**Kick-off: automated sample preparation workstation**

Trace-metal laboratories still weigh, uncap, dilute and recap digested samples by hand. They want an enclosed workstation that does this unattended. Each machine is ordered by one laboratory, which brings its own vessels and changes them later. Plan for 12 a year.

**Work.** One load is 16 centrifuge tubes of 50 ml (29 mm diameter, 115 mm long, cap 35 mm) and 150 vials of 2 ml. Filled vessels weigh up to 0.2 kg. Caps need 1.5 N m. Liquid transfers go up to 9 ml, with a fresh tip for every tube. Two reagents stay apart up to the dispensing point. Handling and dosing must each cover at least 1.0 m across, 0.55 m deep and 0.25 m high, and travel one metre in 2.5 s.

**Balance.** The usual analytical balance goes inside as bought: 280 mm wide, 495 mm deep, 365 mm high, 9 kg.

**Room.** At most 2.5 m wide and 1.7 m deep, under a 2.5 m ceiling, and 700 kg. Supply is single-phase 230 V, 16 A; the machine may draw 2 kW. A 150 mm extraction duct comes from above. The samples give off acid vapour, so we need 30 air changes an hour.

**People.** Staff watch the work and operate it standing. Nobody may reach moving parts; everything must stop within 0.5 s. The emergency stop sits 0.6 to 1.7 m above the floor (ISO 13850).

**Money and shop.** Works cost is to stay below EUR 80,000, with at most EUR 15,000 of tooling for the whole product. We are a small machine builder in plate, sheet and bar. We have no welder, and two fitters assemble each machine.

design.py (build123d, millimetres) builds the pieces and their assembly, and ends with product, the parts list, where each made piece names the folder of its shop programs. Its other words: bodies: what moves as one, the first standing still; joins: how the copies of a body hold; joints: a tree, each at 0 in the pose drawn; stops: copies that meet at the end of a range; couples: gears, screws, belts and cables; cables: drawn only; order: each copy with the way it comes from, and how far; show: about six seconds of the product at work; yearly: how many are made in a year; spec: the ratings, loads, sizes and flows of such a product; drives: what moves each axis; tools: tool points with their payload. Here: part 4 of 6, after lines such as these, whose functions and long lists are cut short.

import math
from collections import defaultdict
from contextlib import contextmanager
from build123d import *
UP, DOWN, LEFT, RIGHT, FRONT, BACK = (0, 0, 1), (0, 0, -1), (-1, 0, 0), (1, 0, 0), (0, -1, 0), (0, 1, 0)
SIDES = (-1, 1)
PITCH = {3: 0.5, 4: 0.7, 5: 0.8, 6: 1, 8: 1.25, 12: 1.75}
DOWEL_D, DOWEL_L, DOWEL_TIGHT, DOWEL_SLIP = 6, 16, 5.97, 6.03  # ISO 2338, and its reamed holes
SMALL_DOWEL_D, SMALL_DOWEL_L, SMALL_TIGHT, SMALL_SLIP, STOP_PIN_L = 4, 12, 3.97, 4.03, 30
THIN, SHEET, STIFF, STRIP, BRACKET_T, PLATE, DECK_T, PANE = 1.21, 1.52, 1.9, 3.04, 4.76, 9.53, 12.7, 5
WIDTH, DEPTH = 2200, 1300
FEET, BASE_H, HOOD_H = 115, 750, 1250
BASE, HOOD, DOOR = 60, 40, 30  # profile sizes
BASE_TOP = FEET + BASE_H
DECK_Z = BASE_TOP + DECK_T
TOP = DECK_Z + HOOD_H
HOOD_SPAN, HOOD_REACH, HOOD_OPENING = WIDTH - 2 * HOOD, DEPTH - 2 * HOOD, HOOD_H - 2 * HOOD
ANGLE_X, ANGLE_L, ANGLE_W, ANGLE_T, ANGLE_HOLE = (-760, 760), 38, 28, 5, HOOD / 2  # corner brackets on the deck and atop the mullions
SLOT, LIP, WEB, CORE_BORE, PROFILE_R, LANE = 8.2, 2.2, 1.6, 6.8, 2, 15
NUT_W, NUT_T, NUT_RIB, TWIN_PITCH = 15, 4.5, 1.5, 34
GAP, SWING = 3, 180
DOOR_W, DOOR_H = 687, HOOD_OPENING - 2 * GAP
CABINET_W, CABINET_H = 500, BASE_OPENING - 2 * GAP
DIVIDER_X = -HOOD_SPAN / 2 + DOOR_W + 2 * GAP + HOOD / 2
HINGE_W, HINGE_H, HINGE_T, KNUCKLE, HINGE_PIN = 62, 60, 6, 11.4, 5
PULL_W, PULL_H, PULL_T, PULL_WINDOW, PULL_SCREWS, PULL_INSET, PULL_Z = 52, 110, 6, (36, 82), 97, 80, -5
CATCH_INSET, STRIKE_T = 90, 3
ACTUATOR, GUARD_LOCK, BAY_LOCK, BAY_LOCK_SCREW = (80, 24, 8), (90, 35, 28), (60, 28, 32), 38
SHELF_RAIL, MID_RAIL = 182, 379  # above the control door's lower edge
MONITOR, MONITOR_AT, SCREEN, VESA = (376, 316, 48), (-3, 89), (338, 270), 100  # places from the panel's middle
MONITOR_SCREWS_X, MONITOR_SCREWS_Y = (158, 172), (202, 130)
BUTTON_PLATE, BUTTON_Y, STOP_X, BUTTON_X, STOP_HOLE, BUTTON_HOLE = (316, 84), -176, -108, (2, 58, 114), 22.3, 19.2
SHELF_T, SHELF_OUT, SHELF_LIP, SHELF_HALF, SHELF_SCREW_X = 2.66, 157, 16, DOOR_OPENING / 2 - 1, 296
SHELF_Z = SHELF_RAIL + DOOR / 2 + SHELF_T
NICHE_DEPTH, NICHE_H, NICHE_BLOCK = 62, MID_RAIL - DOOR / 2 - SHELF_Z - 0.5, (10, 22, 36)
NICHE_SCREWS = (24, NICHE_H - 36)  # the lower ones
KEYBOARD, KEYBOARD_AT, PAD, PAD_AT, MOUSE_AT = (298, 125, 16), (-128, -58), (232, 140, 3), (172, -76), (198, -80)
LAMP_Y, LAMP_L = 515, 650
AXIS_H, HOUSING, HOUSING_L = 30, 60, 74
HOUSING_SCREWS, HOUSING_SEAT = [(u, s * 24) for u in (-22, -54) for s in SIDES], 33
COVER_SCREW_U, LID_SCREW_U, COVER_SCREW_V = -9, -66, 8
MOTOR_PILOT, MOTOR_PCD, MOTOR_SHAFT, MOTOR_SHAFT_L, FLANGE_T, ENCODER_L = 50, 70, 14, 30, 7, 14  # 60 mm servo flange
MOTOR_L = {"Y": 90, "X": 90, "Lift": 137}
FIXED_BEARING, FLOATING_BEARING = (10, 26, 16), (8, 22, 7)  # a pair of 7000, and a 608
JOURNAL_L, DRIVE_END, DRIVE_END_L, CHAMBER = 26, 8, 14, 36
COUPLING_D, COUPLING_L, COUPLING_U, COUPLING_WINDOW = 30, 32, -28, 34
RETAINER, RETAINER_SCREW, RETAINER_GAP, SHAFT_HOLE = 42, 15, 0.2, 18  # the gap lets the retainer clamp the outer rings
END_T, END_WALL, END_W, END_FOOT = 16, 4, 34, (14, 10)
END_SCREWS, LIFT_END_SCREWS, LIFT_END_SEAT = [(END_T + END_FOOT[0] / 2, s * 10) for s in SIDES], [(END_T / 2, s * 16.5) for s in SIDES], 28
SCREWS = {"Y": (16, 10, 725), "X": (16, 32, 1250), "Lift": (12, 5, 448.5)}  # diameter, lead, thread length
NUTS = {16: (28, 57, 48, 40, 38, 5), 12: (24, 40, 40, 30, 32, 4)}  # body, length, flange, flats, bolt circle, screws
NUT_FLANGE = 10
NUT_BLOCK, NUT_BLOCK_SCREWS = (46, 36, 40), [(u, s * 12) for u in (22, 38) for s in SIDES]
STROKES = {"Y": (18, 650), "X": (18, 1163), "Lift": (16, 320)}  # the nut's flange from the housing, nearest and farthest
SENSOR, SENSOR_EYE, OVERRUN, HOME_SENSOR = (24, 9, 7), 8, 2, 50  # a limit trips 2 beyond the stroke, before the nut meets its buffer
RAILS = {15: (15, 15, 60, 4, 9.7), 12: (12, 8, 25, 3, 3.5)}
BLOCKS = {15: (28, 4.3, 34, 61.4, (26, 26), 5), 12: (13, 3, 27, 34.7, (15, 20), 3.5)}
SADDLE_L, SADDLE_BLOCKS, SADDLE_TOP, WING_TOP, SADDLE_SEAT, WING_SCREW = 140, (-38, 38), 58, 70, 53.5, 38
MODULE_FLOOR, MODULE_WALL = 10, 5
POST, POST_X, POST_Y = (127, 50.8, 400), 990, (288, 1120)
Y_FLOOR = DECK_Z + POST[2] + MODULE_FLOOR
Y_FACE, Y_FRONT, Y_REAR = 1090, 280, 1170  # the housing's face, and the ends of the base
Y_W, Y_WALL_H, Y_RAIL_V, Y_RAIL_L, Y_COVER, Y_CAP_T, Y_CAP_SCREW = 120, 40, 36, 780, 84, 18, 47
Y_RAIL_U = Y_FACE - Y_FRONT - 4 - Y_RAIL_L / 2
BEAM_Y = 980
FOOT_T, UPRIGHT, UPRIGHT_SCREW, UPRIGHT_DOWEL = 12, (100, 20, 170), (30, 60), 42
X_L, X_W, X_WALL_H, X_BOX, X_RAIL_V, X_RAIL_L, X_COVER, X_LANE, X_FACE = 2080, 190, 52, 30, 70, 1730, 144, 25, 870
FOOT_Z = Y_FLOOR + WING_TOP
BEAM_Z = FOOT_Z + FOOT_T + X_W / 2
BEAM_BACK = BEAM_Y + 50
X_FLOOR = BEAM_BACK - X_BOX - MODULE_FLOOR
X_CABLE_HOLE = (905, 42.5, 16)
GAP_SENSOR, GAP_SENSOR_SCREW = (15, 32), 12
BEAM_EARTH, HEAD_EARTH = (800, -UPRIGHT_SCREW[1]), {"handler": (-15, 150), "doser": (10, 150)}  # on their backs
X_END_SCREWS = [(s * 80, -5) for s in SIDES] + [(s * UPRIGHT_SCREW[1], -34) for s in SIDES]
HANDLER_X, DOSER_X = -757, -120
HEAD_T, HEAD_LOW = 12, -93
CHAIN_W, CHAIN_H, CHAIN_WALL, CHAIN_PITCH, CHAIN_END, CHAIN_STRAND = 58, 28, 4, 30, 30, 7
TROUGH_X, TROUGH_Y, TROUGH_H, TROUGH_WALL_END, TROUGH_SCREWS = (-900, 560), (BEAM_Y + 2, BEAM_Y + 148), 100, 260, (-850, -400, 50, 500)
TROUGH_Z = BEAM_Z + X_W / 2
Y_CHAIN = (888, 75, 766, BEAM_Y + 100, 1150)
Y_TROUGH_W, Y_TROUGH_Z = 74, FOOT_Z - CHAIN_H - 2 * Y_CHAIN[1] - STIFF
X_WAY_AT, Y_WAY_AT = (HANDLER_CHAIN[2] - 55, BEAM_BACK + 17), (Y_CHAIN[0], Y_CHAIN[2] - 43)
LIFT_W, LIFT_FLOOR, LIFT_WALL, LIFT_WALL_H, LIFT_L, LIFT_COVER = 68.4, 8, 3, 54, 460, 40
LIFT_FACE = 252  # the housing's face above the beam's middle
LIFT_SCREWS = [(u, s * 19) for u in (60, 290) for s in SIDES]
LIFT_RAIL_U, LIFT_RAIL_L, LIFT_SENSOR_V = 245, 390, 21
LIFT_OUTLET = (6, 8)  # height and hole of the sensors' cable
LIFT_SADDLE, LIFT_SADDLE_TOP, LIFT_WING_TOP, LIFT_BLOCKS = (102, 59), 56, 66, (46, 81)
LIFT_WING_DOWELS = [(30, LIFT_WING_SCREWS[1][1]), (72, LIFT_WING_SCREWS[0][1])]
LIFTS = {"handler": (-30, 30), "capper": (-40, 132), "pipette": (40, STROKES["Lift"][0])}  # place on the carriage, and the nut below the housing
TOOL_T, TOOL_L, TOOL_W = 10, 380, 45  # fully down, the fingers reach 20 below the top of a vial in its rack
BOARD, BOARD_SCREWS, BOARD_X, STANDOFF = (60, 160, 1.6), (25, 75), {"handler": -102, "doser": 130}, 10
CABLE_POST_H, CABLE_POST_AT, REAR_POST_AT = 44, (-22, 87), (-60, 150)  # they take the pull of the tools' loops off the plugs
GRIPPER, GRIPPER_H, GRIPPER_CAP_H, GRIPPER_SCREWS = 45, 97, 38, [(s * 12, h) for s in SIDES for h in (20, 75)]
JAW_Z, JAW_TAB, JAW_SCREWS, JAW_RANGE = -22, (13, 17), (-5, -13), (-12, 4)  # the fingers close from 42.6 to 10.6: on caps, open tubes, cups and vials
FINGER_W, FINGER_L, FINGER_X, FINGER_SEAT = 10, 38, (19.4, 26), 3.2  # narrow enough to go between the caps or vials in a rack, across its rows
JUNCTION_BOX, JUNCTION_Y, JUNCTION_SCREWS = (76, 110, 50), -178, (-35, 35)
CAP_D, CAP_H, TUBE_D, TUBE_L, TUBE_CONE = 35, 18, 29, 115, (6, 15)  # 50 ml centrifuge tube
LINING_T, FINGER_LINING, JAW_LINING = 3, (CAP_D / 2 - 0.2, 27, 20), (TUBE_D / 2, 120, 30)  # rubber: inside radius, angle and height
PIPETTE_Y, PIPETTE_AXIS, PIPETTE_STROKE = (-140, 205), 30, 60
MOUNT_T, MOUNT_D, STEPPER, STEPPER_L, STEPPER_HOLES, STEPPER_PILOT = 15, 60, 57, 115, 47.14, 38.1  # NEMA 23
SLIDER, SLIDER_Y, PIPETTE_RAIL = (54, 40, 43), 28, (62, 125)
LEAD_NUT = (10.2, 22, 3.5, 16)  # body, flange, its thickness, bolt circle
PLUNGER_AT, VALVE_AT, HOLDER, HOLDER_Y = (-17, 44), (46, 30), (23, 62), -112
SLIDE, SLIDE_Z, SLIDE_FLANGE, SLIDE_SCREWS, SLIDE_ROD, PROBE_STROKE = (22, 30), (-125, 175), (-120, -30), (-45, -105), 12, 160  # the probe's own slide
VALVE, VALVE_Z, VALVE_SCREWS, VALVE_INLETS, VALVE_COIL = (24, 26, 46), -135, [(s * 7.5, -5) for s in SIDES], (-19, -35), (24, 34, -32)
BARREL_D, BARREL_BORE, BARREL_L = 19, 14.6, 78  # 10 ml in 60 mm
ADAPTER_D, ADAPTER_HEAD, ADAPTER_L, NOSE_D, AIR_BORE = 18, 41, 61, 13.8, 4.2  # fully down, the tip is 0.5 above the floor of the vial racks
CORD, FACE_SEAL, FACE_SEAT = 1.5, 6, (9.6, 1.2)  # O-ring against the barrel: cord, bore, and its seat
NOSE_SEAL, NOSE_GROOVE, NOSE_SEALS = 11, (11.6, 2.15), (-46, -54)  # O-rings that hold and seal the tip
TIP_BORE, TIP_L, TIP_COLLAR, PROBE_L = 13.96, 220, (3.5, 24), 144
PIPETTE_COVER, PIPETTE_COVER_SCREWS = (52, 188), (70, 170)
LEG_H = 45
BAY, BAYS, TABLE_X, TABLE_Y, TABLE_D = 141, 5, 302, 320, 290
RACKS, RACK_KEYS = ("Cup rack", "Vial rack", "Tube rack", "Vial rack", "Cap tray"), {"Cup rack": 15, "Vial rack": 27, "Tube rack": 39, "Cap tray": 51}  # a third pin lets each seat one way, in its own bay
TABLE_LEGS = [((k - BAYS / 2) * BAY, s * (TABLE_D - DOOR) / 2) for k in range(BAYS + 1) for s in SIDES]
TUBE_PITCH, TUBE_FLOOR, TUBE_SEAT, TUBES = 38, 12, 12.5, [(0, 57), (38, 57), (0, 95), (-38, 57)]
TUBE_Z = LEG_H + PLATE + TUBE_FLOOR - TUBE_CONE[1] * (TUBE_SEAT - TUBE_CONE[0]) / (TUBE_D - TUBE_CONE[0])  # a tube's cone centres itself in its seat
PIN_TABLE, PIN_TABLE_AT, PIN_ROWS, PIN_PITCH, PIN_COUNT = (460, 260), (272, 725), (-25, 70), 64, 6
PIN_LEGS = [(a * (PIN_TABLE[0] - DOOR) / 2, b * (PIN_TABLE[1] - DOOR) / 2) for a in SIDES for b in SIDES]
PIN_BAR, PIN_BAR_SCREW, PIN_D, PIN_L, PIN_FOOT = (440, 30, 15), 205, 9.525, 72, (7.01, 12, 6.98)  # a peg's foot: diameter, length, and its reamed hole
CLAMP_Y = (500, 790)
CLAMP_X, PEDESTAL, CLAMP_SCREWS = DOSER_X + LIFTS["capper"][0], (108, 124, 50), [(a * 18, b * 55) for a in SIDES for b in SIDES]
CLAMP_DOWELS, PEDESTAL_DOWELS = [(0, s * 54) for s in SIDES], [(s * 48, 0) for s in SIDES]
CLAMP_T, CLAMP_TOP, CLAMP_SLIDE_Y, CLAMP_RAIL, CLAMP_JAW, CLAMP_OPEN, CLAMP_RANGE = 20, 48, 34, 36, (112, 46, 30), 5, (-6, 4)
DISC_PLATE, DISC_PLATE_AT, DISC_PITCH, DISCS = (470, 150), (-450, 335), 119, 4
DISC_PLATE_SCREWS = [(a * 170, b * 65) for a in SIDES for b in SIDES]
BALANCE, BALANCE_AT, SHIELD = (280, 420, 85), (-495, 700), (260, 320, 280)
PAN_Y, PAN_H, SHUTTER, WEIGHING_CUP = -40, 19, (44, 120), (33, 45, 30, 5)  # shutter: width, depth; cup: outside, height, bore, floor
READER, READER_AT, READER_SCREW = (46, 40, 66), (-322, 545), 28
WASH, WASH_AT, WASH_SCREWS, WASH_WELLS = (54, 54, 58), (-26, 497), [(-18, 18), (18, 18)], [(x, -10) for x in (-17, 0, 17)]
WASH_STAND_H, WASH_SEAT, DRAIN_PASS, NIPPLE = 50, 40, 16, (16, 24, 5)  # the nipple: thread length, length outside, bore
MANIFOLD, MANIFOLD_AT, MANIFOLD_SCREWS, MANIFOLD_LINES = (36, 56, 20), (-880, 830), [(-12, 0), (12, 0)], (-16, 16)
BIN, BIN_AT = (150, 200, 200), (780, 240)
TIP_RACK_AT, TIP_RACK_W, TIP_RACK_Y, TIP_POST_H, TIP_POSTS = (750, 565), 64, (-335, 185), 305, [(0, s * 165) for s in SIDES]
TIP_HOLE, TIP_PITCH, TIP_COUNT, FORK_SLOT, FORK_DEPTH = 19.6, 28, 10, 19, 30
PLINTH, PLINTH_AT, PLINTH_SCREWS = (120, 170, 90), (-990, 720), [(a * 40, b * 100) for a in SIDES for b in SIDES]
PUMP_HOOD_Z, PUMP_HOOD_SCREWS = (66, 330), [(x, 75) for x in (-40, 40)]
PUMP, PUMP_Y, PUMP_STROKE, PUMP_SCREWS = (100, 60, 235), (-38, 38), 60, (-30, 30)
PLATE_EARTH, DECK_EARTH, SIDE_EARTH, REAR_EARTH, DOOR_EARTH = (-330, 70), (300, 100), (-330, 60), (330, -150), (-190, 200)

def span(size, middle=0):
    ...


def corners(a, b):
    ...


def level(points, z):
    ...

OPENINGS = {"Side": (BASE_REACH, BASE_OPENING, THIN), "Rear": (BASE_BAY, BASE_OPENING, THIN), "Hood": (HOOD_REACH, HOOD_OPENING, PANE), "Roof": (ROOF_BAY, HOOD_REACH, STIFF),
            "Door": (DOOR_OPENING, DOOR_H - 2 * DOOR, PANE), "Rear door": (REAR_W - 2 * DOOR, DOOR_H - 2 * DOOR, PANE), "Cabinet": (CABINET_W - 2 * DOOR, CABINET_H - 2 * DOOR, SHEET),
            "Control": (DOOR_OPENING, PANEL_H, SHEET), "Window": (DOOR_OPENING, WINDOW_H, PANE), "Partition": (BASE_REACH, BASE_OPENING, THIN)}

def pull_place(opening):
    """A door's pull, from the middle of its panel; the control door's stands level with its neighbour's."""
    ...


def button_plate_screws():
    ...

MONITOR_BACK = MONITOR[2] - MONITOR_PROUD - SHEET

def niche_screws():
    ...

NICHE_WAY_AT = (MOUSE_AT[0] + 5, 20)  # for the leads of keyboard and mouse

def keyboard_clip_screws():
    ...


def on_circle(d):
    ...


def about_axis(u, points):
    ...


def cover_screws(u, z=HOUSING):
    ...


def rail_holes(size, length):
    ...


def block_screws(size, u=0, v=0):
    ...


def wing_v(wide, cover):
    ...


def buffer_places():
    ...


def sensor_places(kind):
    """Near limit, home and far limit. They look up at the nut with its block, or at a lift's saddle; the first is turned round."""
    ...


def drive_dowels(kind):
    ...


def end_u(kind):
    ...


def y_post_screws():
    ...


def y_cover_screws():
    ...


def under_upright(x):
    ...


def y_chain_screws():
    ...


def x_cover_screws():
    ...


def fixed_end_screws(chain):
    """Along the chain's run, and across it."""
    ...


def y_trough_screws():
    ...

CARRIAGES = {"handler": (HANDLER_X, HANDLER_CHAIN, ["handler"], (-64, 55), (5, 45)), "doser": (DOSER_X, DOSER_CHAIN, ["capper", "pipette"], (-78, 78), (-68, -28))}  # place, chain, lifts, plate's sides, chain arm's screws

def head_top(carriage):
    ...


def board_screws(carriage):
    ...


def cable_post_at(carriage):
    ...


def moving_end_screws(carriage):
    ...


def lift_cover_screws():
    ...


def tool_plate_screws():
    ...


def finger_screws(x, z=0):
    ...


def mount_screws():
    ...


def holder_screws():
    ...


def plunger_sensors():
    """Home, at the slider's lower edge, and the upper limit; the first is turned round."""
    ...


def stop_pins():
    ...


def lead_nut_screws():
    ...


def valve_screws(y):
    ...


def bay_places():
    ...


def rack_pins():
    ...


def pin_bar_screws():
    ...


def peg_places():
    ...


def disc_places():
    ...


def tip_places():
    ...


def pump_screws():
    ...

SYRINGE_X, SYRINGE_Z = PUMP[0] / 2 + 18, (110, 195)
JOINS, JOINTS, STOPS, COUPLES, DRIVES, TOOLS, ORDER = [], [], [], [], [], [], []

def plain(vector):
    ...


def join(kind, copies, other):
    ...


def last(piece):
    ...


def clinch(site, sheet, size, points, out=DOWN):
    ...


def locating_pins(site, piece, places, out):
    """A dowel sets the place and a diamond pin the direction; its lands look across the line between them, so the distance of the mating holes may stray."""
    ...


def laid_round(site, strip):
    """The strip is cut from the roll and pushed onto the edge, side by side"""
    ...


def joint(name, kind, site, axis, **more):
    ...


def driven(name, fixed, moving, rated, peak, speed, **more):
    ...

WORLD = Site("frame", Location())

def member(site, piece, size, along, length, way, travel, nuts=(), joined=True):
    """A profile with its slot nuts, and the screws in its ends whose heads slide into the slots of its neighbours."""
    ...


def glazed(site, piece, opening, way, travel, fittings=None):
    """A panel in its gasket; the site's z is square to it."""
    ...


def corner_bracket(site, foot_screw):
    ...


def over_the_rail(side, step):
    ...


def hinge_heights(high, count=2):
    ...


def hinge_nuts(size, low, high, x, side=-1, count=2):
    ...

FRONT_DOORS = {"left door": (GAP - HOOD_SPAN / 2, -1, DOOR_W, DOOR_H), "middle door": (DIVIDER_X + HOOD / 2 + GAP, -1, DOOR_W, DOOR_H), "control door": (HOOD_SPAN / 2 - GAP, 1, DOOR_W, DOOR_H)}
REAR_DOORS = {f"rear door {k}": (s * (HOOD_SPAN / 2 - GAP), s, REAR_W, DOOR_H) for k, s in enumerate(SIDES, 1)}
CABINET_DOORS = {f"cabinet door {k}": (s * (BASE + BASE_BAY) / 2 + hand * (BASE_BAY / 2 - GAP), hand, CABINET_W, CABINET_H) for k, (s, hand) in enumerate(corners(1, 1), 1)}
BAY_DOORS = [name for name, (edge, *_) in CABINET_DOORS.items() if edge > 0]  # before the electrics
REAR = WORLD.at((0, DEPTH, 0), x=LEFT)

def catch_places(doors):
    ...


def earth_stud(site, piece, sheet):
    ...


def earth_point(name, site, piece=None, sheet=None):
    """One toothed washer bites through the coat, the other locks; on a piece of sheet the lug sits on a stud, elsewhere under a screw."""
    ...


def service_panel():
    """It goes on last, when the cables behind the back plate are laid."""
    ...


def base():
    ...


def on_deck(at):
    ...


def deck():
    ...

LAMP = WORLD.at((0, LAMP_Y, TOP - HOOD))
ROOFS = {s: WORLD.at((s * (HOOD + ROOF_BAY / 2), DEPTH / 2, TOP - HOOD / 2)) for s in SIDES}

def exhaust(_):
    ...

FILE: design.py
def hood():
    half, low, high = HOOD / 2, DECK_Z + HOOD / 2, TOP - HOOD / 2
    corner = WIDTH / 2 - half

    def rail(y, z, way, travel, catches=()):
        inward = 1 if y == half else -1
        nuts = [("Twin nut", inward * x) for x in catches] + [("Slot nut M8", x) for x in ANGLE_X if catches]
        member(WORLD.at((-HOOD_SPAN / 2, y, z)), "Hood rail", HOOD, RIGHT, HOOD_SPAN, way, travel, [(piece, (HOOD_SPAN / 2 + x, inward * half, 0), (0, inward, 0)) for piece, x in nuts])

    def cross_member(x, z, way, travel, nuts=()):
        member(WORLD.at((x, HOOD, z)), "Hood cross member", HOOD, BACK, HOOD_REACH, way, travel, nuts)

    with WORLD.group("hood", UP, HOOD_H + 100):
        rail(half, high, UP, 100)
        for s, sheet, fittings in ((-1, "Roof sheet", None), (1, "Exhaust roof sheet", exhaust)):
            cross_member(s * half, high, (s, 0, 0), WIDTH / 2, [("Slot nut M5", (0, y - HOOD, -half), DOWN) for y in span(LAMP_L - 30, LAMP_Y)])
            glazed(ROOFS[s], sheet, "Roof", BACK, 60, fittings)
        rail(DEPTH - half, high, RIGHT, WIDTH)
        member(WORLD.at((DIVIDER_X, half, DECK_Z + HOOD)), "Hood divider", HOOD, UP, HOOD_OPENING, LEFT, WIDTH / 2, hinge_nuts(HOOD, 0, DOOR_H, 0))
        rail(half, low, RIGHT, WIDTH, catch_places(FRONT_DOORS))
        for s in SIDES:
            cross_member(s * corner, high, (s, 0, 0), 60)
            for y, side in ((half, -1), (DEPTH - half, 1)):
                member(WORLD.at((s * corner, y, DECK_Z), x=(-s, 0, 0) if s == side else RIGHT), "Hood post", HOOD, UP, HOOD_H, DOWN, HOOD_H + 50,
                       hinge_nuts(HOOD, HOOD, DOOR_H, 0, side * (-s if s == side else 1), 3 if (s, side) == (1, -1) else 2), False)
            glazed(WORLD.at((s * corner, DEPTH / 2, DECK_Z + HOOD_H / 2), RIGHT), "Side pane", "Hood", FRONT, HOOD_H)
            cross_member(s * corner, low, DOWN, 60)
        rail(DEPTH - half, low, DOWN, 60, catch_places(REAR_DOORS))
        caps = WORLD.several("Post cap", [(s * corner, y, TOP) for s in SIDES for y in (half, DEPTH - half)], travel=30)
        JOINS.extend([cap, f"Hood post-{k}", "press"] for k, cap in enumerate(caps, 1))
        LAMP.put("Lamp", DOWN, HOOD_H)
        LAMP.screws("Button M5x10", level(corners(half, (LAMP_L - 30) / 2), -2), DOWN)
    for side in (WORLD, REAR):
        for x in ANGLE_X:
            corner_bracket(side.at((x, HOOD, DECK_Z)), "Button M8x16")
            over_the_rail(side, ORDER[-2])


# ---------------------------------------------------------------- doors


def pull(site, opening, turn=1):
    """turn: 1 if the panel's z points outward; the bezel's lip looks toward the door's free edge."""
    t, (x, y) = OPENINGS[opening][2], pull_place(opening)
    site = site.at((x, y, 0), (0, 0, turn), (math.copysign(1, x), 0, 0))
    site.at((0, 0, t / 2)).put("Pull bezel", UP, 30)
    site.at((0, 0, -t / 2)).put("Pull cup", DOWN, 30)
    site.screws("Button M3x12" if t == PANE else "Button M3x8", [(0, y, -t / 2 - 2.5) for y in span(PULL_SCREWS)], DOWN)


def panel_fittings(site, name, opening, turn):
    """The four cabinet sheets are alike; the two before the electrics get an earth lead on their stud."""
    if opening == "Control":
        controls(site)
    elif opening != "Window":
        pull(site, opening, turn)
    if opening == "Cabinet":
        stud = site.at((*DOOR_EARTH, -turn * SHEET / 2), (0, 0, -turn), FRONT)
        earth_point(name, stud, "Cabinet sheet", SHEET) if name in BAY_DOORS else earth_stud(stud, "Cabinet sheet", SHEET)


def controls(site):
    pull(site, "Control")
    face, back = site.at((0, 0, SHEET / 2)), site.at((*MONITOR_AT, -SHEET / 2))
    with back.group("monitor", DOWN, 80):
        back.put("Monitor bracket")
        clinch(back, "Monitor bracket", 4, level(corners(*MONITOR_SCREWS_X), -STIFF))
        face.at((*MONITOR_AT, 0)).unit(["Monitor", "Monitor screen"], UP, 80)
        back.screws("Button M4x10", level(corners(VESA / 2, VESA / 2), -MONITOR_BACK - STIFF), DOWN)
    for angle in (back, back.at(x=LEFT)):
        with angle.group("monitor angle", DOWN, 60):
            angle.put("Monitor angle")
            clinch(angle, "Monitor angle", 4, [(MONITOR_SCREWS_Y[0], s * MONITOR_SCREWS_Y[1], -STIFF) for s in SIDES])
    back.screws("Button M4x6", level(corners(*MONITOR_SCREWS_X) + corners(*MONITOR_SCREWS_Y), SHEET))
    plate = face.at((0, BUTTON_Y, 0))
    clinch(plate, "Control panel", 3, level(button_plate_screws(), -SHEET))
    with plate.group("buttons", UP, 80):
        plate.put("Button plate")
        plate.at((STOP_X, 0, STIFF)).put("Stop guard")
        plate.at((STOP_X, 0, STIFF + 2)).unit(["Stop body", "Stop head"])
        plate.at((STOP_X, 0, -5)).put("Nut M22", DOWN, 60)
        for x, colour in zip(BUTTON_X, ("Green", "Red", "Amber")):
            plate.at((x, 6, STIFF)).unit([f"{colour} button", f"{colour} lens"])
        plate.several("Nut M19", [(x, 6, -3) for x in BUTTON_X], way=DOWN, travel=60)
    plate.screws("Button M3x6", level(button_plate_screws(), STIFF))


def desk(site):
    """site: on the shelf, at the door's front."""
    with site.group("shelf", FRONT, 100):
        shelf = site.put("Shelf")
        clinch(site, "Shelf", 3, level(keyboard_clip_screws(), -SHELF_T))
    site.screws("Button M5x10", [(s * SHELF_SCREW_X, DOOR / 2, 0) for s in SIDES])
    with site.group("niche", BACK, 100):
        site.put("Niche")
        laid_round(site.at((NICHE_WAY_AT[0], NICHE_DEPTH - THIN / 2, NICHE_WAY_AT[1]), FRONT), "Niche edging")
    for x, y, z in niche_screws():
        inward = (-math.copysign(1, x), 0, 0)
        wall = site.at((x + inward[0] * THIN, y, z), inward)
        if z == NICHE_SCREWS[0]:
            wall.screws("Button M5x8", [(0, 0, 0)])
        else:
            wall.put("Niche block", UP, 30)
            wall.screws("Cap M5x12", [(0, 0, NICHE_BLOCK[0] - 6)])
    site.at((KEYBOARD_AT[0], KEYBOARD_AT[1] - KEYBOARD[1] / 2, 0)).put("Keyboard clip", UP, 30)
    site.screws("Button M3x6", level(keyboard_clip_screws(), THIN))
    join("rests", [site.at((*KEYBOARD_AT, 0)).put("Keyboard", UP, 60), site.at((*PAD_AT, 0)).put("Mouse pad", UP, 60)], shelf)
    join("rests", [site.at((*MOUSE_AT, PAD[2])).put("Mouse", UP, 60)], "Mouse pad-1")


def shelf_swing():
    """The control door opens until the side of its shelf meets the rounded corner of the hood's post."""
    x, y, side = HOOD + GAP / 2 - PROFILE_R, HINGE_T + PROFILE_R, (DOOR_W + GAP) / 2 - SHELF_HALF - PROFILE_R
    return round(math.degrees(math.atan2(y, x) + math.acos(-side / math.hypot(x, y))), 1)

def door(name, side, low, edge, hand, wide, high, stile_piece, rail_piece, bays, catch):
    """bays: from below, each rail's height and the panel above it; catch: the lock or magnet that holds the door shut, which stands only as its stop"""
    pin, control = side.at((edge + hand * GAP / 2, -HINGE_T, low)), name == "control door"
    swing, heights = shelf_swing() if control else SWING, hinge_heights(high, 3 if control else 2)
    site = joint(name, "hinge", pin, (0, 0, hand), range=[0, swing]).at((-hand * (wide + GAP) / 2, HINGE_T, 0))
    hinges = [site.at((hand * (wide + GAP) / 2, 0, z), (0, 0, -hand), (-hand, 0, 0)) for z in heights]
    strike_at = (-hand * (wide / 2 - CATCH_INSET), DOOR, high - DOOR / 2 if high == CABINET_H else DOOR / 2)
    opening, locked = wide - 2 * DOOR, name not in CABINET_DOORS or name in BAY_DOORS
    with site.group(name, FRONT, 250):
        for s in (hand, -hand):
            member(site.at((s * (wide - DOOR) / 2, DOOR / 2, 0)), stile_piece, DOOR, UP, high, (s, 0, 0), 60, [("Twin nut", (0, -DOOR / 2, z), FRONT) for z in heights if s == hand], False)
        for (z, piece, kind), (above, *_) in zip(bays, bays[1:] + [(high,)]):
            nuts = [("Twin nut" if locked else "Slot nut M5", (opening / 2 + strike_at[0], DOOR / 2, 0), BACK)] if z == strike_at[2] else []
            nuts += [("Slot nut M5", (opening / 2 + s * SHELF_SCREW_X, 0, DOOR / 2), UP) for s in SIDES if control and z == SHELF_RAIL]
            member(site.at((-opening / 2, DOOR / 2, z)), rail_piece, DOOR, RIGHT, opening, UP, high - z + 40, nuts)
            if piece:
                turn = 1 if control else -hand
                glazed(site.at((0, DOOR / 2, (z + above) / 2), (0, -turn, 0), (turn, 0, 0)), piece, kind, BACK, high - z + 40, lambda pane: panel_fittings(pane, name, kind, turn))
            elif control and z == SHELF_RAIL:
                site.step([site.at((x, y, SHELF_Z + h), (-math.copysign(1, x), 0, 0), UP).place("Slot nut M5") for x, y, h in niche_screws()], UP, high)
        strike = site.at(strike_at, BACK).put("Door actuator" if locked else "Strike", UP, 30)
        site.at(strike_at, BACK).screws(*(("Flat M5x16", [(x, 0, ACTUATOR[2]) for x in span(TWIN_PITCH)]) if locked else ("Flat M5x10", [(0, 0, STRIKE_T)])))
        if control:
            desk(site.at((0, 0, SHELF_Z)))
        for hinge in hinges:
            leaves = hinge.step([hinge.on("frame").place("Hinge frame leaf"), hinge.place("Hinge door leaf")], FRONT, 30)
            hinge.screws("Button M5x10", [((GAP + DOOR) / 2, -HINGE_T / 2, z) for z in span(TWIN_PITCH)], FRONT)
    for hinge in hinges:
        hinge.on("frame").screws("Button M5x10", [(-(GAP + (DOOR if high == CABINET_H else HOOD)) / 2, -HINGE_T / 2, z) for z in span(TWIN_PITCH)], FRONT)
    STOPS.extend([{"joint": name, "at": 0, "between": [strike, catch]}, {"joint": name, "at": swing, "between": ["Shelf-1", "Hood post-3"] if control else leaves[::-1]}])


def doors():
    def plain_bays(high, piece, kind):
        return [(DOOR / 2, piece, kind), (high - DOOR / 2, None, None)]

    control_bays = [(DOOR / 2, "Window pane", "Window"), (SHELF_RAIL, None, None), (MID_RAIL, "Control panel", "Control"), (DOOR_H - DOOR / 2, None, None)]
    kinds = {"control door": ("Control stile", "Door rail", control_bays)}
    kinds |= {name: ("Door stile", "Rear door rail", plain_bays(DOOR_H, "Rear door pane", "Rear door")) for name in REAR_DOORS}
    for side, row in ((WORLD, FRONT_DOORS), (REAR, REAR_DOORS)):
        for (name, sizes), x in zip(row.items(), catch_places(row)):
            site = side.at((x, HOOD, DECK_Z + HOOD / 2), DOWN, LEFT)
            switch = site.put("Door switch", DOWN, 80)
            site.screws("Button M5x12", [(u, 5, 0) for u in span(TWIN_PITCH)], BACK, GUARD_LOCK[1] + 15)
            over_the_rail(side, ORDER[-1])
            door(name, side, DECK_Z + HOOD + GAP, *sizes, *kinds.get(name, ("Door stile", "Door rail", plain_bays(DOOR_H, "Door pane", "Door"))), switch)
    for (name, sizes), x in zip(CABINET_DOORS.items(), catch_places(CABINET_DOORS)):
        site = WORLD.at((x, BASE / 2 + LANE, BASE_TOP - BASE))
        catch = site.put("Bay lock" if name in BAY_DOORS else "Door catch", FRONT, 100)
        site.screws("Button M5x12", [(u, 0, -5) for u in span(2 * BAY_LOCK_SCREW if name in BAY_DOORS else TWIN_PITCH)], DOWN)
        door(name, WORLD, FEET + BASE + GAP, *sizes, "Cabinet stile", "Cabinet rail", plain_bays(CABINET_H, "Cabinet sheet", "Cabinet"), catch)


# ---------------------------------------------------------------- axes

# Force from one motor's rated torque through its screw, at 90 %, in N; peak; mm a second. Y has a motor at each end of the beam, and the controller keeps them in step.
# It also limits them to rated torque: their peak of 2150 would overload the screws under the uprights.
RATINGS = {"Y": (718, 718, 500), "X": (224, 670, 500), "Lift": (724, 2170, 250)}
SOCKET_WAY = {"Y": DOWN, "X": FRONT, "Lift": DOWN}
NUT_BACK = NUT_FLANGE + SADDLE_L / 2  # from a saddle's middle to its nut's flange
LIFT_UP = {lift: u - STROKES["Lift"][0] for lift, (_, u) in LIFTS.items()}
# The controller raises a gripper before it crosses the balance, parks the dosing carriage before the handler goes far right, and lowers the capper fully only beside a clamp.
FIRST = {"handler X": {"handler Z": LIFT_UP["handler"], "doser X": X_FACE - DOSER_X - NUT_BACK - STROKES["X"][0]}, "doser X": {"capper Z": LIFT_UP["capper"]},
         "capper Z": {"Y": (CLAMP_Y[0] - CLAMP_Y[1]) / 2}}


def along_screw(site, u, way=RIGHT, x=BACK):
    return site.at((u, 0, AXIS_H), way, x)


def guide(site, piece, size, length, places, body):
    """A rail about the site's origin, and its blocks, which slide on from the +x end."""
    _, _, _, screw, head_seat = RAILS[size]
    site.put(piece, UP, 100)
    site.screws("Cap M4x16" if screw == 4 else "Cap M3x10", [(u, 0, head_seat) for u in rail_holes(size, length)])
    for u in sorted(places):
        site.at((u, 0, 0), body=body(u)).put(f"Guide block {size}", RIGHT, length / 2 - u + 250)


def sensors(site, kind):
    places = sensor_places(kind)
    site.step([site.at((*place, 0), x=RIGHT if k else LEFT).place("Limit sensor") for k, place in enumerate(places)], UP, 100)
    site.screws("Cap M3x10", level(places, SENSOR[2] - 3.2))


def screw_drive(site, name, kind, u0, axis, second=False):
    """Motor, coupling, bearings, screw and nut of one axis, lowered onto the dowels of its module; u0: the nut's flange; axis: the joint's way along the screw; second: the joint has one such drive already."""
    d, lead, length = SCREWS[kind]
    nut_site, spindle = site.on(name), joint(f"{name} {'second screw' if second else 'screw'}", "hinge", along_screw(site, 0), UP).at((0, -AXIS_H, 0), BACK, UP)
    if not second:
        joint(name, "slide", site.at((u0, 0, AXIS_H)), axis, range=sorted(axis[0] * (u - u0) for u in STROKES[kind]), **({"after": FIRST[name]} if name in FIRST else {}))
    sensors(site, kind)
    join("press", site.several("Small dowel", level(drive_dowels(kind), -SMALL_DOWEL_L / 2), travel=100), last("Beam" if kind == "X" else f"{kind} base"))
    end = site.at((end_u(kind), 0, 0))
    with site.group(f"{name} drive", UP, 120):
        site.put("Drive housing")
        site.step([along_screw(part, -FIXED_BEARING[2]).place(f"Fixed bearing {ring_name}") for part, ring_name in ((site, "outer"), (spindle, "inner"))], RIGHT, 30)
        retainer = along_screw(site, 0).put("Bearing retainer", UP, 20)
        site.screws("Button M3x10", about_axis(BRACKET_T, corners(RETAINER_SCREW, RETAINER_SCREW)), RIGHT)
        join("glue", [along_screw(site, BRACKET_T).put("Bumper", UP, 20)], retainer)
        with site.group(f"{name} screw", RIGHT, 80):
            screw, nut = site.step([along_screw(spindle, 0).place(f"{kind} ball screw"), along_screw(nut_site, u0).place(f"{kind} ball nut")])
            nut_site.at((u0 + NUT_FLANGE, 0, 0)).put("Lift saddle" if kind == "Lift" else "Nut block", RIGHT, length - u0 + 20)
            nut_site.screws(f"Cap M{NUTS[d][5]}x20", about_axis(u0, on_circle(NUTS[d][4])), LEFT)
            with site.group(f"{name} end", RIGHT, 40):
                end_piece = end.put("Lift end block" if kind == "Lift" else "End block")
                join("glue", [along_screw(end, 0, LEFT).put("Bumper", UP, 20)], end_piece)
            # The bearing is pressed on by its inner ring, while the screw's bare drive end stands on the anvil.
            _, inner = site.step([along_screw(part, length).place(f"Floating bearing {ring_name}") for part, ring_name in ((site, "outer"), (spindle, "inner"))], RIGHT, 40)
        along_screw(spindle, -FIXED_BEARING[2], LEFT).put("Lock nut", UP, 80)
        coupling = along_screw(spindle, COUPLING_U, LEFT).put("Coupling", UP, 80)
        flange = along_screw(site, -HOUSING_L, RIGHT, SOCKET_WAY[kind])
        stator, _, rotor = site.step([flange.place(f"{kind} servo"), flange.at((0, 0, ENCODER_L - MOTOR_L[kind])).place(f"{kind} encoder"), flange.on(spindle.body).place(f"{kind} rotor")], LEFT, 60)
        site.screws("Cap M5x16", about_axis(-HOUSING_L - FLANGE_T, on_circle(MOTOR_PCD)), LEFT)
    site.screws("Cap M5x40", level(HOUSING_SCREWS, HOUSING_SEAT))
    end.screws(*(("Cap M4x35", level(LIFT_END_SCREWS, LIFT_END_SEAT)) if kind == "Lift" else ("Cap M4x16", level(END_SCREWS, END_FOOT[1]))))
    site.at((0, -X_LANE * (kind == "X"), HOUSING)).put("X motor cover" if kind == "X" else "Coupling lid", UP, 40)
    site.screws("Button M4x10", cover_screws(LID_SCREW_U, HOUSING + STIFF))
    join("clamp", [screw, rotor], coupling)
    join("press", [inner], screw)
    COUPLES.append({"follows": spindle.body, "drive": name, "ratio": -axis[0] * 360 / lead, "between": [screw, nut], "unit": True})
    driven(name, stator, rotor, *RATINGS[kind], brake=kind == "Lift")


def wide_saddle(site, piece, wide, cover, rail_v, lane):
    with site.group("saddle", UP, 120):
        copy = site.put(piece)
        join("press", site.several("Dowel", [(0, s * wing_v(wide, cover), WING_TOP - DOWEL_L / 2) for s in SIDES], travel=20), copy)
        if piece == "X saddle":
            site.several("Carriage buffer", buffer_places(), RIGHT, travel=20)
    site.screws("Cap M4x30", [(x, y, SADDLE_SEAT) for u in SADDLE_BLOCKS for s in SIDES for x, y in block_screws(15, u, s * rail_v)])
    site.screws("Cap M4x10", [(u - SADDLE_L / 2, lane + v, SADDLE_SEAT) for u, v in NUT_BLOCK_SCREWS])


def chain_ends(trough, chain, along, body):
    """The fixed and the moving end of an energy chain that lies in this trough; both look toward the bend."""
    across, radius, fixed, moving, bend = chain
    way = tuple(Vector(along) * math.copysign(1, bend - fixed))
    return [trough.at(((across, u) if along == BACK else (u, across)) + (STIFF + CHAIN_H / 2 + rise,), x=way, body=on) for u, rise, on in ((fixed, 0, None), (moving, 2 * radius, body))]


Y_TROUGH, X_TROUGH = WORLD.at((0, 0, Y_TROUGH_Z)), WORLD.at((0, 0, TROUGH_Z), body="Y")
CHAINS = {"Y": chain_ends(Y_TROUGH, Y_CHAIN, BACK, "Y")} | {name: chain_ends(X_TROUGH, sizes[1], RIGHT, f"{name} X") for name, sizes in CARRIAGES.items()}
Y_MODULES = [WORLD.at((s * POST_X, Y_FACE, Y_FLOOR), x=FRONT) for s in SIDES]
BEAM = WORLD.at((0, X_FLOOR, BEAM_Z), FRONT, body="Y")
X_MODULES = {"handler": BEAM.at((-X_FACE, X_LANE, 0)), "doser": BEAM.at((X_FACE, -X_LANE, 0), x=LEFT)}
HEADS = {name: BEAM.at((sizes[0], 0, WING_TOP), body=f"{name} X") for name, sizes in CARRIAGES.items()}
GAP_SENSOR_SITE = HEADS["handler"].at((CARRIAGES["handler"][3][1], 0, HEAD_T / 2), RIGHT)
LIFT_MODULES = {lift: HEADS[name].at((LIFTS[lift][0], LIFT_FACE, HEAD_T + LIFT_FLOOR), x=FRONT) for name, sizes in CARRIAGES.items() for lift in sizes[2]}
TOOL_PLATES = {lift: site.at((LIFTS[lift][1] + NUT_FLANGE, 0, LIFT_WING_TOP), x=BACK, body=f"{lift} Z") for lift, site in LIFT_MODULES.items()}


def y_axis():
    middle, far = Y_FACE - BEAM_Y, Y_FACE - Y_FRONT
    for site, second in zip(Y_MODULES, (False, True)):
        site.put("Y base", UP, 100)
        site.screws("Flat M6x20", level(y_post_screws(), 0))
        for s in SIDES:
            guide(site.at((Y_RAIL_U, s * Y_RAIL_V, 0)), "Y rail", 15, Y_RAIL_L, [middle + u - Y_RAIL_U for u in SADDLE_BLOCKS], lambda u: "Y")
        screw_drive(site, "Y", "Y", middle - NUT_BACK, LEFT, second)
        wide_saddle(site.at((middle, 0, 0), body="Y"), "Y saddle", Y_W, Y_COVER, Y_RAIL_V, 0)
        site.at((far, 0, 0), RIGHT).put("Y end cap", UP, 60)
        site.screws("Cap M4x20", [(far + Y_CAP_T - 6, s * Y_CAP_SCREW, -MODULE_FLOOR / 2) for s in SIDES], RIGHT)
        site.at((0, 0, HOUSING)).put("Y cover", UP, 60)
        site.screws("Button M4x10", y_cover_screws())
    with Y_TROUGH.group("trough", LEFT, 70):
        Y_TROUGH.put("Y trough")
        laid_round(Y_TROUGH.at((*Y_WAY_AT, STIFF / 2)), "Y trough edging")
    Y_TROUGH.screws("Button M5x12", y_trough_screws(), LEFT)
    CHAINS["Y"][0].put("Chain end", UP, 60)
    Y_TROUGH.screws("Button M4x6", [(x, y, 0) for y, x in fixed_end_screws(Y_CHAIN)], DOWN)
    for s, piece in zip(SIDES, ("Left foot", "Right foot")):
        foot = WORLD.at((s * POST_X, BEAM_Y, FOOT_Z), body="Y")
        with foot.group("foot", UP, 60):
            foot.put(piece)
            with foot.group("upright", UP, 40):
                upright = foot.at((0, BEAM_BACK - BEAM_Y, FOOT_T), BACK, LEFT).put("Upright")
                join("press", foot.several("Dowel", level(under_upright(UPRIGHT_DOWEL), FOOT_T - DOWEL_L / 2), way=DOWN, travel=20), upright)
            foot.screws("Cap M6x16", level(under_upright(UPRIGHT_SCREW[0]), 6.5), DOWN)
        foot.screws("Cap M6x16", level(corners(wing_v(Y_W, Y_COVER), WING_SCREW), FOOT_T - 6.5))
    CHAINS["Y"][1].put("Chain end", DOWN, 60)
    foot.screws("Cap M4x16", level(y_chain_screws(), FOOT_T))


def x_axes():
    with BEAM.group("beam", BACK, 250):
        BEAM.put("Beam")
        for piece, w, way in (("Beam front grommet", -MODULE_FLOOR / 2, UP), ("Beam rear grommet", MODULE_WALL / 2 - MODULE_FLOOR - X_BOX, DOWN)):
            BEAM.several(piece, [(s * X_CABLE_HOLE[0], s * X_CABLE_HOLE[1], w) for s in SIDES], way=way, travel=20)
        earth_point("Beam", BEAM.at((*BEAM_EARTH, -MODULE_FLOOR - X_BOX), DOWN))
    BEAM.screws("Cap M6x25", [(s * POST_X + x, y, 6.5 - MODULE_FLOOR - X_BOX - UPRIGHT[1]) for s in SIDES for x, y in corners(*UPRIGHT_SCREW)], DOWN)
    for s in SIDES:
        guide(BEAM.at((0, s * X_RAIL_V, 0)), "X rail", 15, X_RAIL_L, [x + u for x in (HANDLER_X, DOSER_X) for u in SADDLE_BLOCKS], lambda u: "handler X" if u < (HANDLER_X + DOSER_X) / 2 else "doser X")
    for (name, site), s in zip(X_MODULES.items(), (1, -1)):
        screw_drive(site, f"{name} X", "X", X_FACE + s * CARRIAGES[name][0] - NUT_BACK, (s, 0, 0))
    for (name, site), s in zip(X_MODULES.items(), (1, -1)):
        wide_saddle(site.at((X_FACE + s * CARRIAGES[name][0], -X_LANE, 0), body=f"{name} X"), "X saddle", X_W, X_COVER, X_RAIL_V, X_LANE)
    for s in SIDES:
        BEAM.at((s * X_L / 2, 0, 0), (s, 0, 0), (0, s, 0)).put("Beam end plate", UP, 60)
        BEAM.screws("Cap M4x12", [(s * (X_L / 2 + BRACKET_T), v, w) for v, w in X_END_SCREWS], (s, 0, 0))
    BEAM.at((0, 0, HOUSING)).put("X cover", UP, 60)
    BEAM.screws("Button M4x10", x_cover_screws())
    with X_TROUGH.group("trough", UP, 60):
        X_TROUGH.put("X trough")
        laid_round(X_TROUGH.at((*X_WAY_AT, STIFF / 2)), "X trough edging")
    X_TROUGH.screws("Button M4x8", [(x, X_FLOOR + MODULE_FLOOR / 2, STIFF) for x in TROUGH_SCREWS])
    for name, (_, chain, lifts, _, arm_screws) in CARRIAGES.items():
        head = HEADS[name]
        with head.group("head plate", UP, 60):
            head.put(f"{name.title()} plate")
            for post in [head.at((*cable_post_at(name), HEAD_T))] + [head.at((*REAR_POST_AT, 0), DOWN, BACK)] * (name == "doser"):
                post.put("Cable post", UP, 20)
            earth_point(name, head.at((*HEAD_EARTH[name], 0), DOWN, BACK))
            if name == "handler":
                GAP_SENSOR_SITE.put("Gap sensor", UP, 30)
                GAP_SENSOR_SITE.screws("Cap M3x20", [(s * GAP_SENSOR_SCREW, 0, GAP_SENSOR[0] - 3) for s in SIDES])
        head.screws("Cap M6x16", level(corners(WING_SCREW, wing_v(X_W, X_COVER)), HEAD_T - 6.5))
        arm = head.at((0, head_top(name), 0), BACK)
        arm.put(f"{name.title()} chain arm", UP, 60)
        arm.screws("Cap M4x12", [(x, -HEAD_T / 2, BRACKET_T) for x in arm_screws])
        X_TROUGH.step([end.place("Chain end") for end in CHAINS[name]], UP, 120)
        X_TROUGH.screws("Button M4x6", level(fixed_end_screws(chain), 0), DOWN)
        arm.screws("Button M4x8", level(moving_end_screws(name), 0), DOWN)
        head.several("Standoff", level(board_screws(name), HEAD_T), travel=30)
        head.at((BOARD_X[name], 0, HEAD_T + STANDOFF)).put("Head board", UP, 40)
        head.screws("Button M3x6", level(board_screws(name), HEAD_T + STANDOFF + BOARD[2]))
        for lift in lifts:
            lift_axis(lift)


def lift_axis(name):
    site, u0, plate = LIFT_MODULES[name], LIFTS[name][1], TOOL_PLATES[name]
    saddle_site = site.at((u0 + NUT_FLANGE, 0, 0), body=plate.body)
    with site.group("lift base", UP, 100):
        site.put("Lift base")
        site.at((sensor_places("Lift")[0][0], (LIFT_W - LIFT_WALL) / 2, LIFT_OUTLET[0]), BACK).put("Lift grommet", UP, 20)
    site.screws("Flat M5x16", level(LIFT_SCREWS, 0))
    guide(site.at((LIFT_RAIL_U, 0, 0)), "Lift rail", 12, LIFT_RAIL_L, [u0 + NUT_FLANGE + u - LIFT_RAIL_U for u in LIFT_BLOCKS], lambda u: plate.body)
    screw_drive(site, plate.body, "Lift", u0, LEFT)
    saddle_site.screws("Cap M3x10", [(x, y, 20) for u in LIFT_BLOCKS for x, y in block_screws(12, u)])
    join("press", saddle_site.several("Small dowel", level(LIFT_WING_DOWELS, LIFT_WING_TOP - SMALL_DOWEL_L / 2), travel=20), last("Lift saddle"))
    site.at((0, 0, HOUSING)).put("Lift cover", UP, 40)
    site.screws("Button M4x10", lift_cover_screws())
    with plate.group(f"{name} tool", UP, 60):
        pipette(plate) if name == "pipette" else gripper(plate, name)
    plate.screws("Cap M4x12", level(tool_plate_screws(), TOOL_T - 4.5))


# ---------------------------------------------------------------- tools and stations


def jaws(site, name, axis, travel, piece):
    """Two racks on one pinion, whose worm keeps the grip without power; the pinion is undrawn, and one rack follows the other"""
    pair = [joint(body, "slide", site.at(x=x), axis, range=list(travel)) for body, x in ((f"{name} jaw", RIGHT), (f"{name} second jaw", LEFT))]
    copies = [jaw.place(f"{piece} {letter}") for jaw, letter in zip(pair, "AB")]
    COUPLES.append({"follows": pair[1].body, "drive": pair[0].body, "ratio": 1, "between": copies[::-1], "unit": True})
    return pair, copies


JAW_RATING = (200, 300, 40)
GRIPPERS = {name: TOOL_PLATES[name].at((0, -TOOL_L, TOOL_T + GRIPPER / 2), BACK) for name in ("handler", "capper")}


def gripper(plate, name):
    site = GRIPPERS[name]
    plate.put("Gripper plate")
    wrist = joint(f"{name} wrist", "hinge", site, UP)
    body, motor, rotor = site.place("Gripper body"), site.place("Gripper motor"), wrist.place("Gripper rotor")
    pair, racks = jaws(wrist, name, RIGHT, JAW_RANGE, "Gripper jaw")
    plate.step([body, motor, rotor, *racks], UP, 60)
    plate.screws("Cap M4x12", [(x, h - TOOL_L, 4.5) for x, h in GRIPPER_SCREWS], DOWN)
    if name == "handler":
        plate.at((0, JUNCTION_Y, TOOL_T)).put("Junction box", UP, 60)
        plate.screws("Cap M4x12", [(0, JUNCTION_Y + y, 4.5) for y in JUNCTION_SCREWS], DOWN)
    for jaw in pair:
        with jaw.group("finger", DOWN, 40):
            finger = jaw.at((0, 0, JAW_Z)).put("Finger")
            join("glue", [jaw.at((0, 0, JAW_Z - FINGER_L + FINGER_LINING[2])).put("Finger lining", LEFT, 20)], finger)
        jaw.screws("Cap M3x8", finger_screws(FINGER_X[1] - FINGER_SEAT, JAW_Z), RIGHT)
    if name == "capper":
        wrist.at((0, 0, JAW_Z - FINGER_L + CAP_H - 2)).put("Tube cap", DOWN, 40)
    driven(wrist.body, body, rotor, 2, 3, 720)
    driven(pair[0].body, rotor, racks[0], *JAW_RATING)
    TOOLS.append({"on": rotor, "at": site.point((0, 0, JAW_Z - FINGER_L)), "payload_kg": 0.2})


PIPETTE = TOOL_PLATES["pipette"].at((0, 0, TOOL_T), BACK)
VALVE_SITE = PIPETTE.at((VALVE_AT[0], -VALVE_AT[1], VALVE_Z), body="probe")


def probe_slide():
    joint("probe", "slide", VALVE_SITE.on(PIPETTE.body), DOWN, range=[0, PROBE_STROKE])
    site = PIPETTE.on("probe")
    case, rod = site.step([PIPETTE.place("Probe slide case"), site.place("Probe slide rod")], RIGHT, 40)
    PIPETTE.screws("Cap M4x12", [(VALVE_AT[0] - SLIDE[0] / 2, TOOL_T / 2, z) for z in SLIDE_SCREWS], RIGHT)
    VALVE_SITE.unit(["Dosing valve", "Dosing valve coil"], FRONT, 60)
    site.screws("Cap M3x30", valve_screws(-VALVE_AT[1] - VALVE[1] / 2), FRONT)
    VALVE_SITE.at((0, 0, -VALVE[2])).put("Dosing probe", DOWN, 40)
    driven("probe", case, rod, 20, 40, 200, brake=True)


def pipette(plate):
    site, top = PIPETTE, SLIDER[1] / 2
    slider = joint("plunger", "slide", site.at((0, 0, SLIDER_Y)), UP, range=[0, PIPETTE_STROKE])
    holder, barrel = site.at((0, 0, HOLDER_Y)), site.at((PLUNGER_AT[0], -PLUNGER_AT[1], HOLDER_Y))
    carrier = plate.put("Pipette plate")
    guide(plate.at((0, PIPETTE_RAIL[0], TOOL_T), x=BACK), "Pipette rail", 12, PIPETTE_RAIL[1], [SLIDER_Y - PIPETTE_RAIL[0]], lambda u: slider.body)
    plate.step([plate.at((*place, TOOL_T), x=way).place("Limit sensor") for place, way in zip(plunger_sensors(), (FRONT, BACK))], UP, 40)
    plate.screws("Cap M3x10", level(plunger_sensors(), TOOL_T + SENSOR[2] - 3.2))
    holder.put("Barrel holder", FRONT, 40)
    plate.screws("Cap M4x12", level(holder_screws(), 4.5), DOWN)
    site.step([barrel.place("Pipette barrel"), barrel.on(slider.body).place("Pipette plunger")], UP, 120)
    holder.several("Set screw M4x8", [(PLUNGER_AT[0], -PLUNGER_AT[1] - BARREL_D / 2 - 8, -HOLDER[0] / 2)], FRONT, travel=20)
    nozzle = barrel.at((0, 0, -BARREL_L))
    with nozzle.group("tip adapter", DOWN, 30):
        nozzle.put("Tip adapter")
        nozzle.at((0, 0, -FACE_SEAT[1] / 2)).put("Face seal", UP, 10)
        seals = [nozzle.at((0, 0, z)).put("Nose seal", DOWN, ADAPTER_L) for z in NOSE_SEALS]
    tip = nozzle.at((0, 0, -ADAPTER_HEAD)).put("Pipette tip", DOWN, 40)
    join("press", seals, tip)  # the rings' friction holds the tip, until the fork strips it off
    slider.put("Pipette slider", UP, 60)
    slider.screws("Cap M3x20", [(x, -BLOCKS[12][0] - 17, z) for z, x in block_screws(12)], FRONT)
    join("press", plate.several("Stop pin", level(stop_pins(), 0), way=DOWN, travel=STOP_PIN_L + 10), carrier)
    nut = slider.at((0, -PIPETTE_AXIS, top)).put("Pipette nut", UP, 30)
    slider.screws("Cap M3x8", [(x, -PIPETTE_AXIS, top + LEAD_NUT[2]) for x, _ in lead_nut_screws()])
    site.at((0, 0, PIPETTE_Y[1])).put("Pipette mount", FRONT, 40)
    plate.screws("Cap M4x12", level(mount_screws(), 4.5), DOWN)
    flange = site.at((0, -PIPETTE_AXIS, PIPETTE_Y[1]))
    motor, screw = site.step([flange.place("Pipette motor"), joint("plunger screw", "hinge", flange, UP).place("Pipette screw")], UP, 230)
    flange.screws("Cap M4x16", level(corners(STEPPER_HOLES / 2, STEPPER_HOLES / 2), 5))
    site.put("Pipette cover", FRONT, 100)
    for s in SIDES:
        site.screws("Button M3x6", [(s * (LIFT_SADDLE[1] / 2 + 1 + THIN), TOOL_T / 2, z) for z in PIPETTE_COVER_SCREWS], (s, 0, 0))
    probe_slide()
    COUPLES.append({"follows": "plunger screw", "drive": "plunger", "ratio": -360 / 2, "between": [screw, nut], "unit": True})
    driven(slider.body, motor, screw, 300, 450, 20)
    TOOLS.append({"on": tip, "at": nozzle.point((0, 0, -ADAPTER_HEAD - TIP_L)), "payload_kg": 0.02})


def table(site, legs, top):
    site.several("Table leg", level(legs, 0))
    with site.group("table", UP, 60):
        top(site.at((0, 0, LEG_H)))
    site.screws("Flat M6x65", level(legs, LEG_H + PLATE))


def rack_top(site):
    top = site.put("Rack table")
    join("press", site.several("Dowel", level(rack_pins(), 0), travel=30), top)


def peg_top(site):
    site.put("Peg table")
    for y in PIN_ROWS:
        bar = site.at((0, y, PLATE)).put("Peg bar")
        join("press", site.several("Peg", [(x, y, PLATE + PIN_BAR[2]) for x in peg_places()], travel=30), bar)
    site.screws("Cap M5x16", level(pin_bar_screws(), PLATE + PIN_BAR[2] - 6))

def stations():
    racks = on_deck((TABLE_X, TABLE_Y))
    table(racks, TABLE_LEGS, rack_top)
    for x, piece in zip(bay_places(), RACKS):
        join("rests", [racks.at((x, 0, LEG_H + PLATE)).put(piece, UP, 60)], "Rack table-1")
    join("rests", racks.several("Tube", level(TUBES, TUBE_Z), travel=60), "Tube rack-1")
    # The caps are screwed onto their tubes
    JOINS.extend([cap, f"Tube-{k}", "rests"] for k, cap in enumerate(racks.several("Tube cap", level(TUBES[:-1], TUBE_Z + TUBE_L), travel=30), 1))
    table(on_deck(PIN_TABLE_AT), PIN_LEGS, peg_top)
    for k, y in enumerate(CLAMP_Y, 1):
        foot = on_deck((CLAMP_X, y))
        with foot.group("pedestal"):
            pedestal = foot.put("Clamp pedestal")
            locating_pins(foot, "Clamp pedestal", PEDESTAL_DOWELS, DOWN)
            join("press", foot.several("Dowel", level(CLAMP_DOWELS, PEDESTAL[2] - DOWEL_L / 2), travel=20), pedestal)
        site = foot.at((0, 0, PEDESTAL[2]))
        body = site.place("Clamp body")
        pair, slides = jaws(site, f"clamp {k}", BACK, CLAMP_RANGE, "Clamp slide")
        site.step([body, *slides], UP, 60)
        site.screws("Cap M6x70", level(CLAMP_SCREWS, 10))
        for jaw in pair:
            with jaw.group("clamp jaw", UP, 40):
                copy = jaw.at((0, 0, CLAMP_TOP)).put("Clamp jaw")
                join("glue", [jaw.at((0, CLAMP_OPEN, CLAMP_TOP + CLAMP_JAW[2]), x=BACK).put("Jaw lining", LEFT, 20)], copy)
            jaw.screws("Cap M4x30", [(s * CLAMP_RAIL, CLAMP_SLIDE_Y, CLAMP_TOP + 22) for s in SIDES])
        driven(pair[0].body, body, slides[0], *JAW_RATING)
    site = on_deck(DISC_PLATE_AT)
    with site.group("holders"):
        site.put("Holder plate")
        site.several("Holder disc", level(disc_places(), DECK_T))
        site.screws("Cap M6x16", level(disc_places(), 6.5), DOWN)
    site.screws("Cap M6x16", level(DISC_PLATE_SCREWS, DECK_T - 6.5))
    site = on_deck(BALANCE_AT)
    parts = [site.place(f"Balance {part}") for part in ("base", "display", "frame", "glass")] + [site.at((0, PAN_Y, BALANCE[2])).place("Balance pan")]
    join("rests", [site.step(parts, UP, 450)[0], on_deck(BIN_AT).put("Waste bin", UP, 450)], "Deck-1")
    join("rests", [site.at((0, PAN_Y, BALANCE[2] + PAN_H)).put("Weighing cup", UP, SHIELD[2])], "Balance pan-1")
    site = on_deck(TIP_RACK_AT).at((0, 0, TIP_POST_H))
    tip_rack, hangs = site.put("Tip rack"), TIP_COLLAR[1] + TIP_BORE + 2 * TIP_COLLAR[0] - TIP_HOLE
    site.screws("Flat M8x25", level(TIP_POSTS, PLATE))
    join("rests", site.several("Pipette tip", level(tip_places()[1:len(TUBES)], PLATE + hangs), travel=TIP_L), tip_rack)
    on_deck(READER_AT).put("Code reader", UP, 450)
    on_deck(READER_AT).screws("Button M4x10", [(0, s * READER_SCREW, 3) for s in SIDES])
    site = on_deck(WASH_AT)
    site.put("Wash stand", UP, 450)
    with site.group("wash block", UP, 450):
        site.at((0, 0, WASH_STAND_H)).put("Wash block")
        site.at((*WASH_WELLS[0], WASH_STAND_H)).put("Hose nipple", DOWN, 30)
    site.screws("Cap M6x100", level(WASH_SCREWS, WASH_STAND_H + WASH_SEAT))
    on_deck(MANIFOLD_AT).put("Manifold", UP, 450)
    on_deck(MANIFOLD_AT).screws("Cap M4x30", level(MANIFOLD_SCREWS, MANIFOLD[2]))
    site = on_deck(PLINTH_AT)
    with site.group("pumps", UP, 450):
        site.put("Pump plinth")
        for s in SIDES:
            clinch(site, "Pump plinth", 4, [(x, s * (PLINTH[1] / 2 - STIFF), z) for x, z in PUMP_HOOD_SCREWS], (0, -s, 0))
        for k, y in enumerate(PUMP_Y, 1):
            pump = site.at((0, y, PLINTH[2]))
            arm = joint(f"pump {k}", "slide", pump.at((SYRINGE_X, 0, 0)), DOWN, range=[0, PUMP_STROKE]).at((-SYRINGE_X, 0, 0))
            case, _, moving = pump.step([pump.place("Pump case"), pump.place("Pump syringe"), arm.place("Pump arm")], UP, 60)
            driven(arm.body, case, moving, 200, 300, 30)
        site.screws("Button M4x8", level(pump_screws(), PLINTH[2] - STIFF), DOWN)
    site.screws("Button M5x12", level(PLINTH_SCREWS, STIFF))
    site.put("Pump hood", LEFT, 200)
    for s in SIDES:
        site.screws("Button M4x6", [(x, s * (PLINTH[1] / 2 + THIN), z) for x, z in PUMP_HOOD_SCREWS], (0, s, 0))


base()
deck()
stations()
y_axis()
x_axes()
hood()
doors()
service_panel()


# ---------------------------------------------------------------- pieces


def made(material, finish, *names):
    return {name: {"folder": name.lower().replace(" ", "_"), "material": material, "finish": finish} for name in names}


def bought(text, *parts, **more):
    """One unit as sold; each part: name, finish, material, grams, and its threads."""
    return {name: {"bought": text, "finish": finish, "material": material, "grams": grams, **({"threads": sum(threads, [])} if threads else {}), **more} for name, finish, material, grams, *threads in parts}


def threads(size, points, way, length, male=False, pitch=None):
    return [{"male": male, "d": size, "pitch": pitch or PITCH[size], "from": plain(point), "to": plain(Vector(point) + Vector(way) * length)} for point in points]


def nut_threads(size, holes):
    return threads(size, [(x, 0, NUT_RIB - LIP) for x in holes], DOWN, NUT_T + NUT_RIB)


def servo(kind, text, grams):
    return bought(f"AC servo motor 230 V {text}, 60 mm flange, 3000 rpm, 17-bit encoder", (f"{kind} servo", "black paint" if kind != "Lift" else "aluminium", "aluminium", grams),
                  (f"{kind} encoder", "black plastic", "PBT-GF30", 70), (f"{kind} rotor", "steel", "steel", 72))


def ball_screw(kind, grams):
    d, lead, length = SCREWS[kind]
    return bought(f"ball screw {d} x {lead}, C7, thread {length} long, ends machined, with flanged nut and wipers",
                  (f"{kind} ball screw", "steel", "steel", grams, threads(FIXED_BEARING[0], [(0, 0, -FIXED_BEARING[2] + 2)], DOWN, JOURNAL_L - FIXED_BEARING[2] + 2, True, 1)),
                  (f"{kind} ball nut", "steel", "steel", 250 if d == 16 else 140))


def push_button(colour):
    return bought(f"lit push button 19 mm, 24 V 2 A, {colour.lower()}", (f"{colour} button", "chrome", "stainless steel", 22, threads(19, [(0, 0, 0)], DOWN, 16, True, 1)),
                  (f"{colour} lens", {"Green": "#22c070 plastic", "Red": "#901820 plastic", "Amber": "#d07828 plastic"}[colour], "PC", 2))


PROFILE_ALLOY, PLATE_ALLOY, SHEET_ALLOY, STEEL_SHEET, ACETAL = "aluminium 6063-T6", "aluminium 6061-T6", "aluminium 5052-H32", "steel DC01", "acetal (POM)"
GREY, CREAM, BLACK, DARK = "#a9a9a6 paint", "#e9dfca paint", "#18181a paint", "#1c1c1e plastic"
BLACK_ANODISED, RED_ANODISED = "#18181a anodised aluminium", "#8c1420 anodised aluminium"
A2 = {"finish": "stainless steel", "material": "stainless steel"}  # the samples give off acid vapour
STANDARDS = {"Cap": "ISO4762", "Button": "ISO7380", "Flat": "ISO10642", "Set": "ISO4026"}
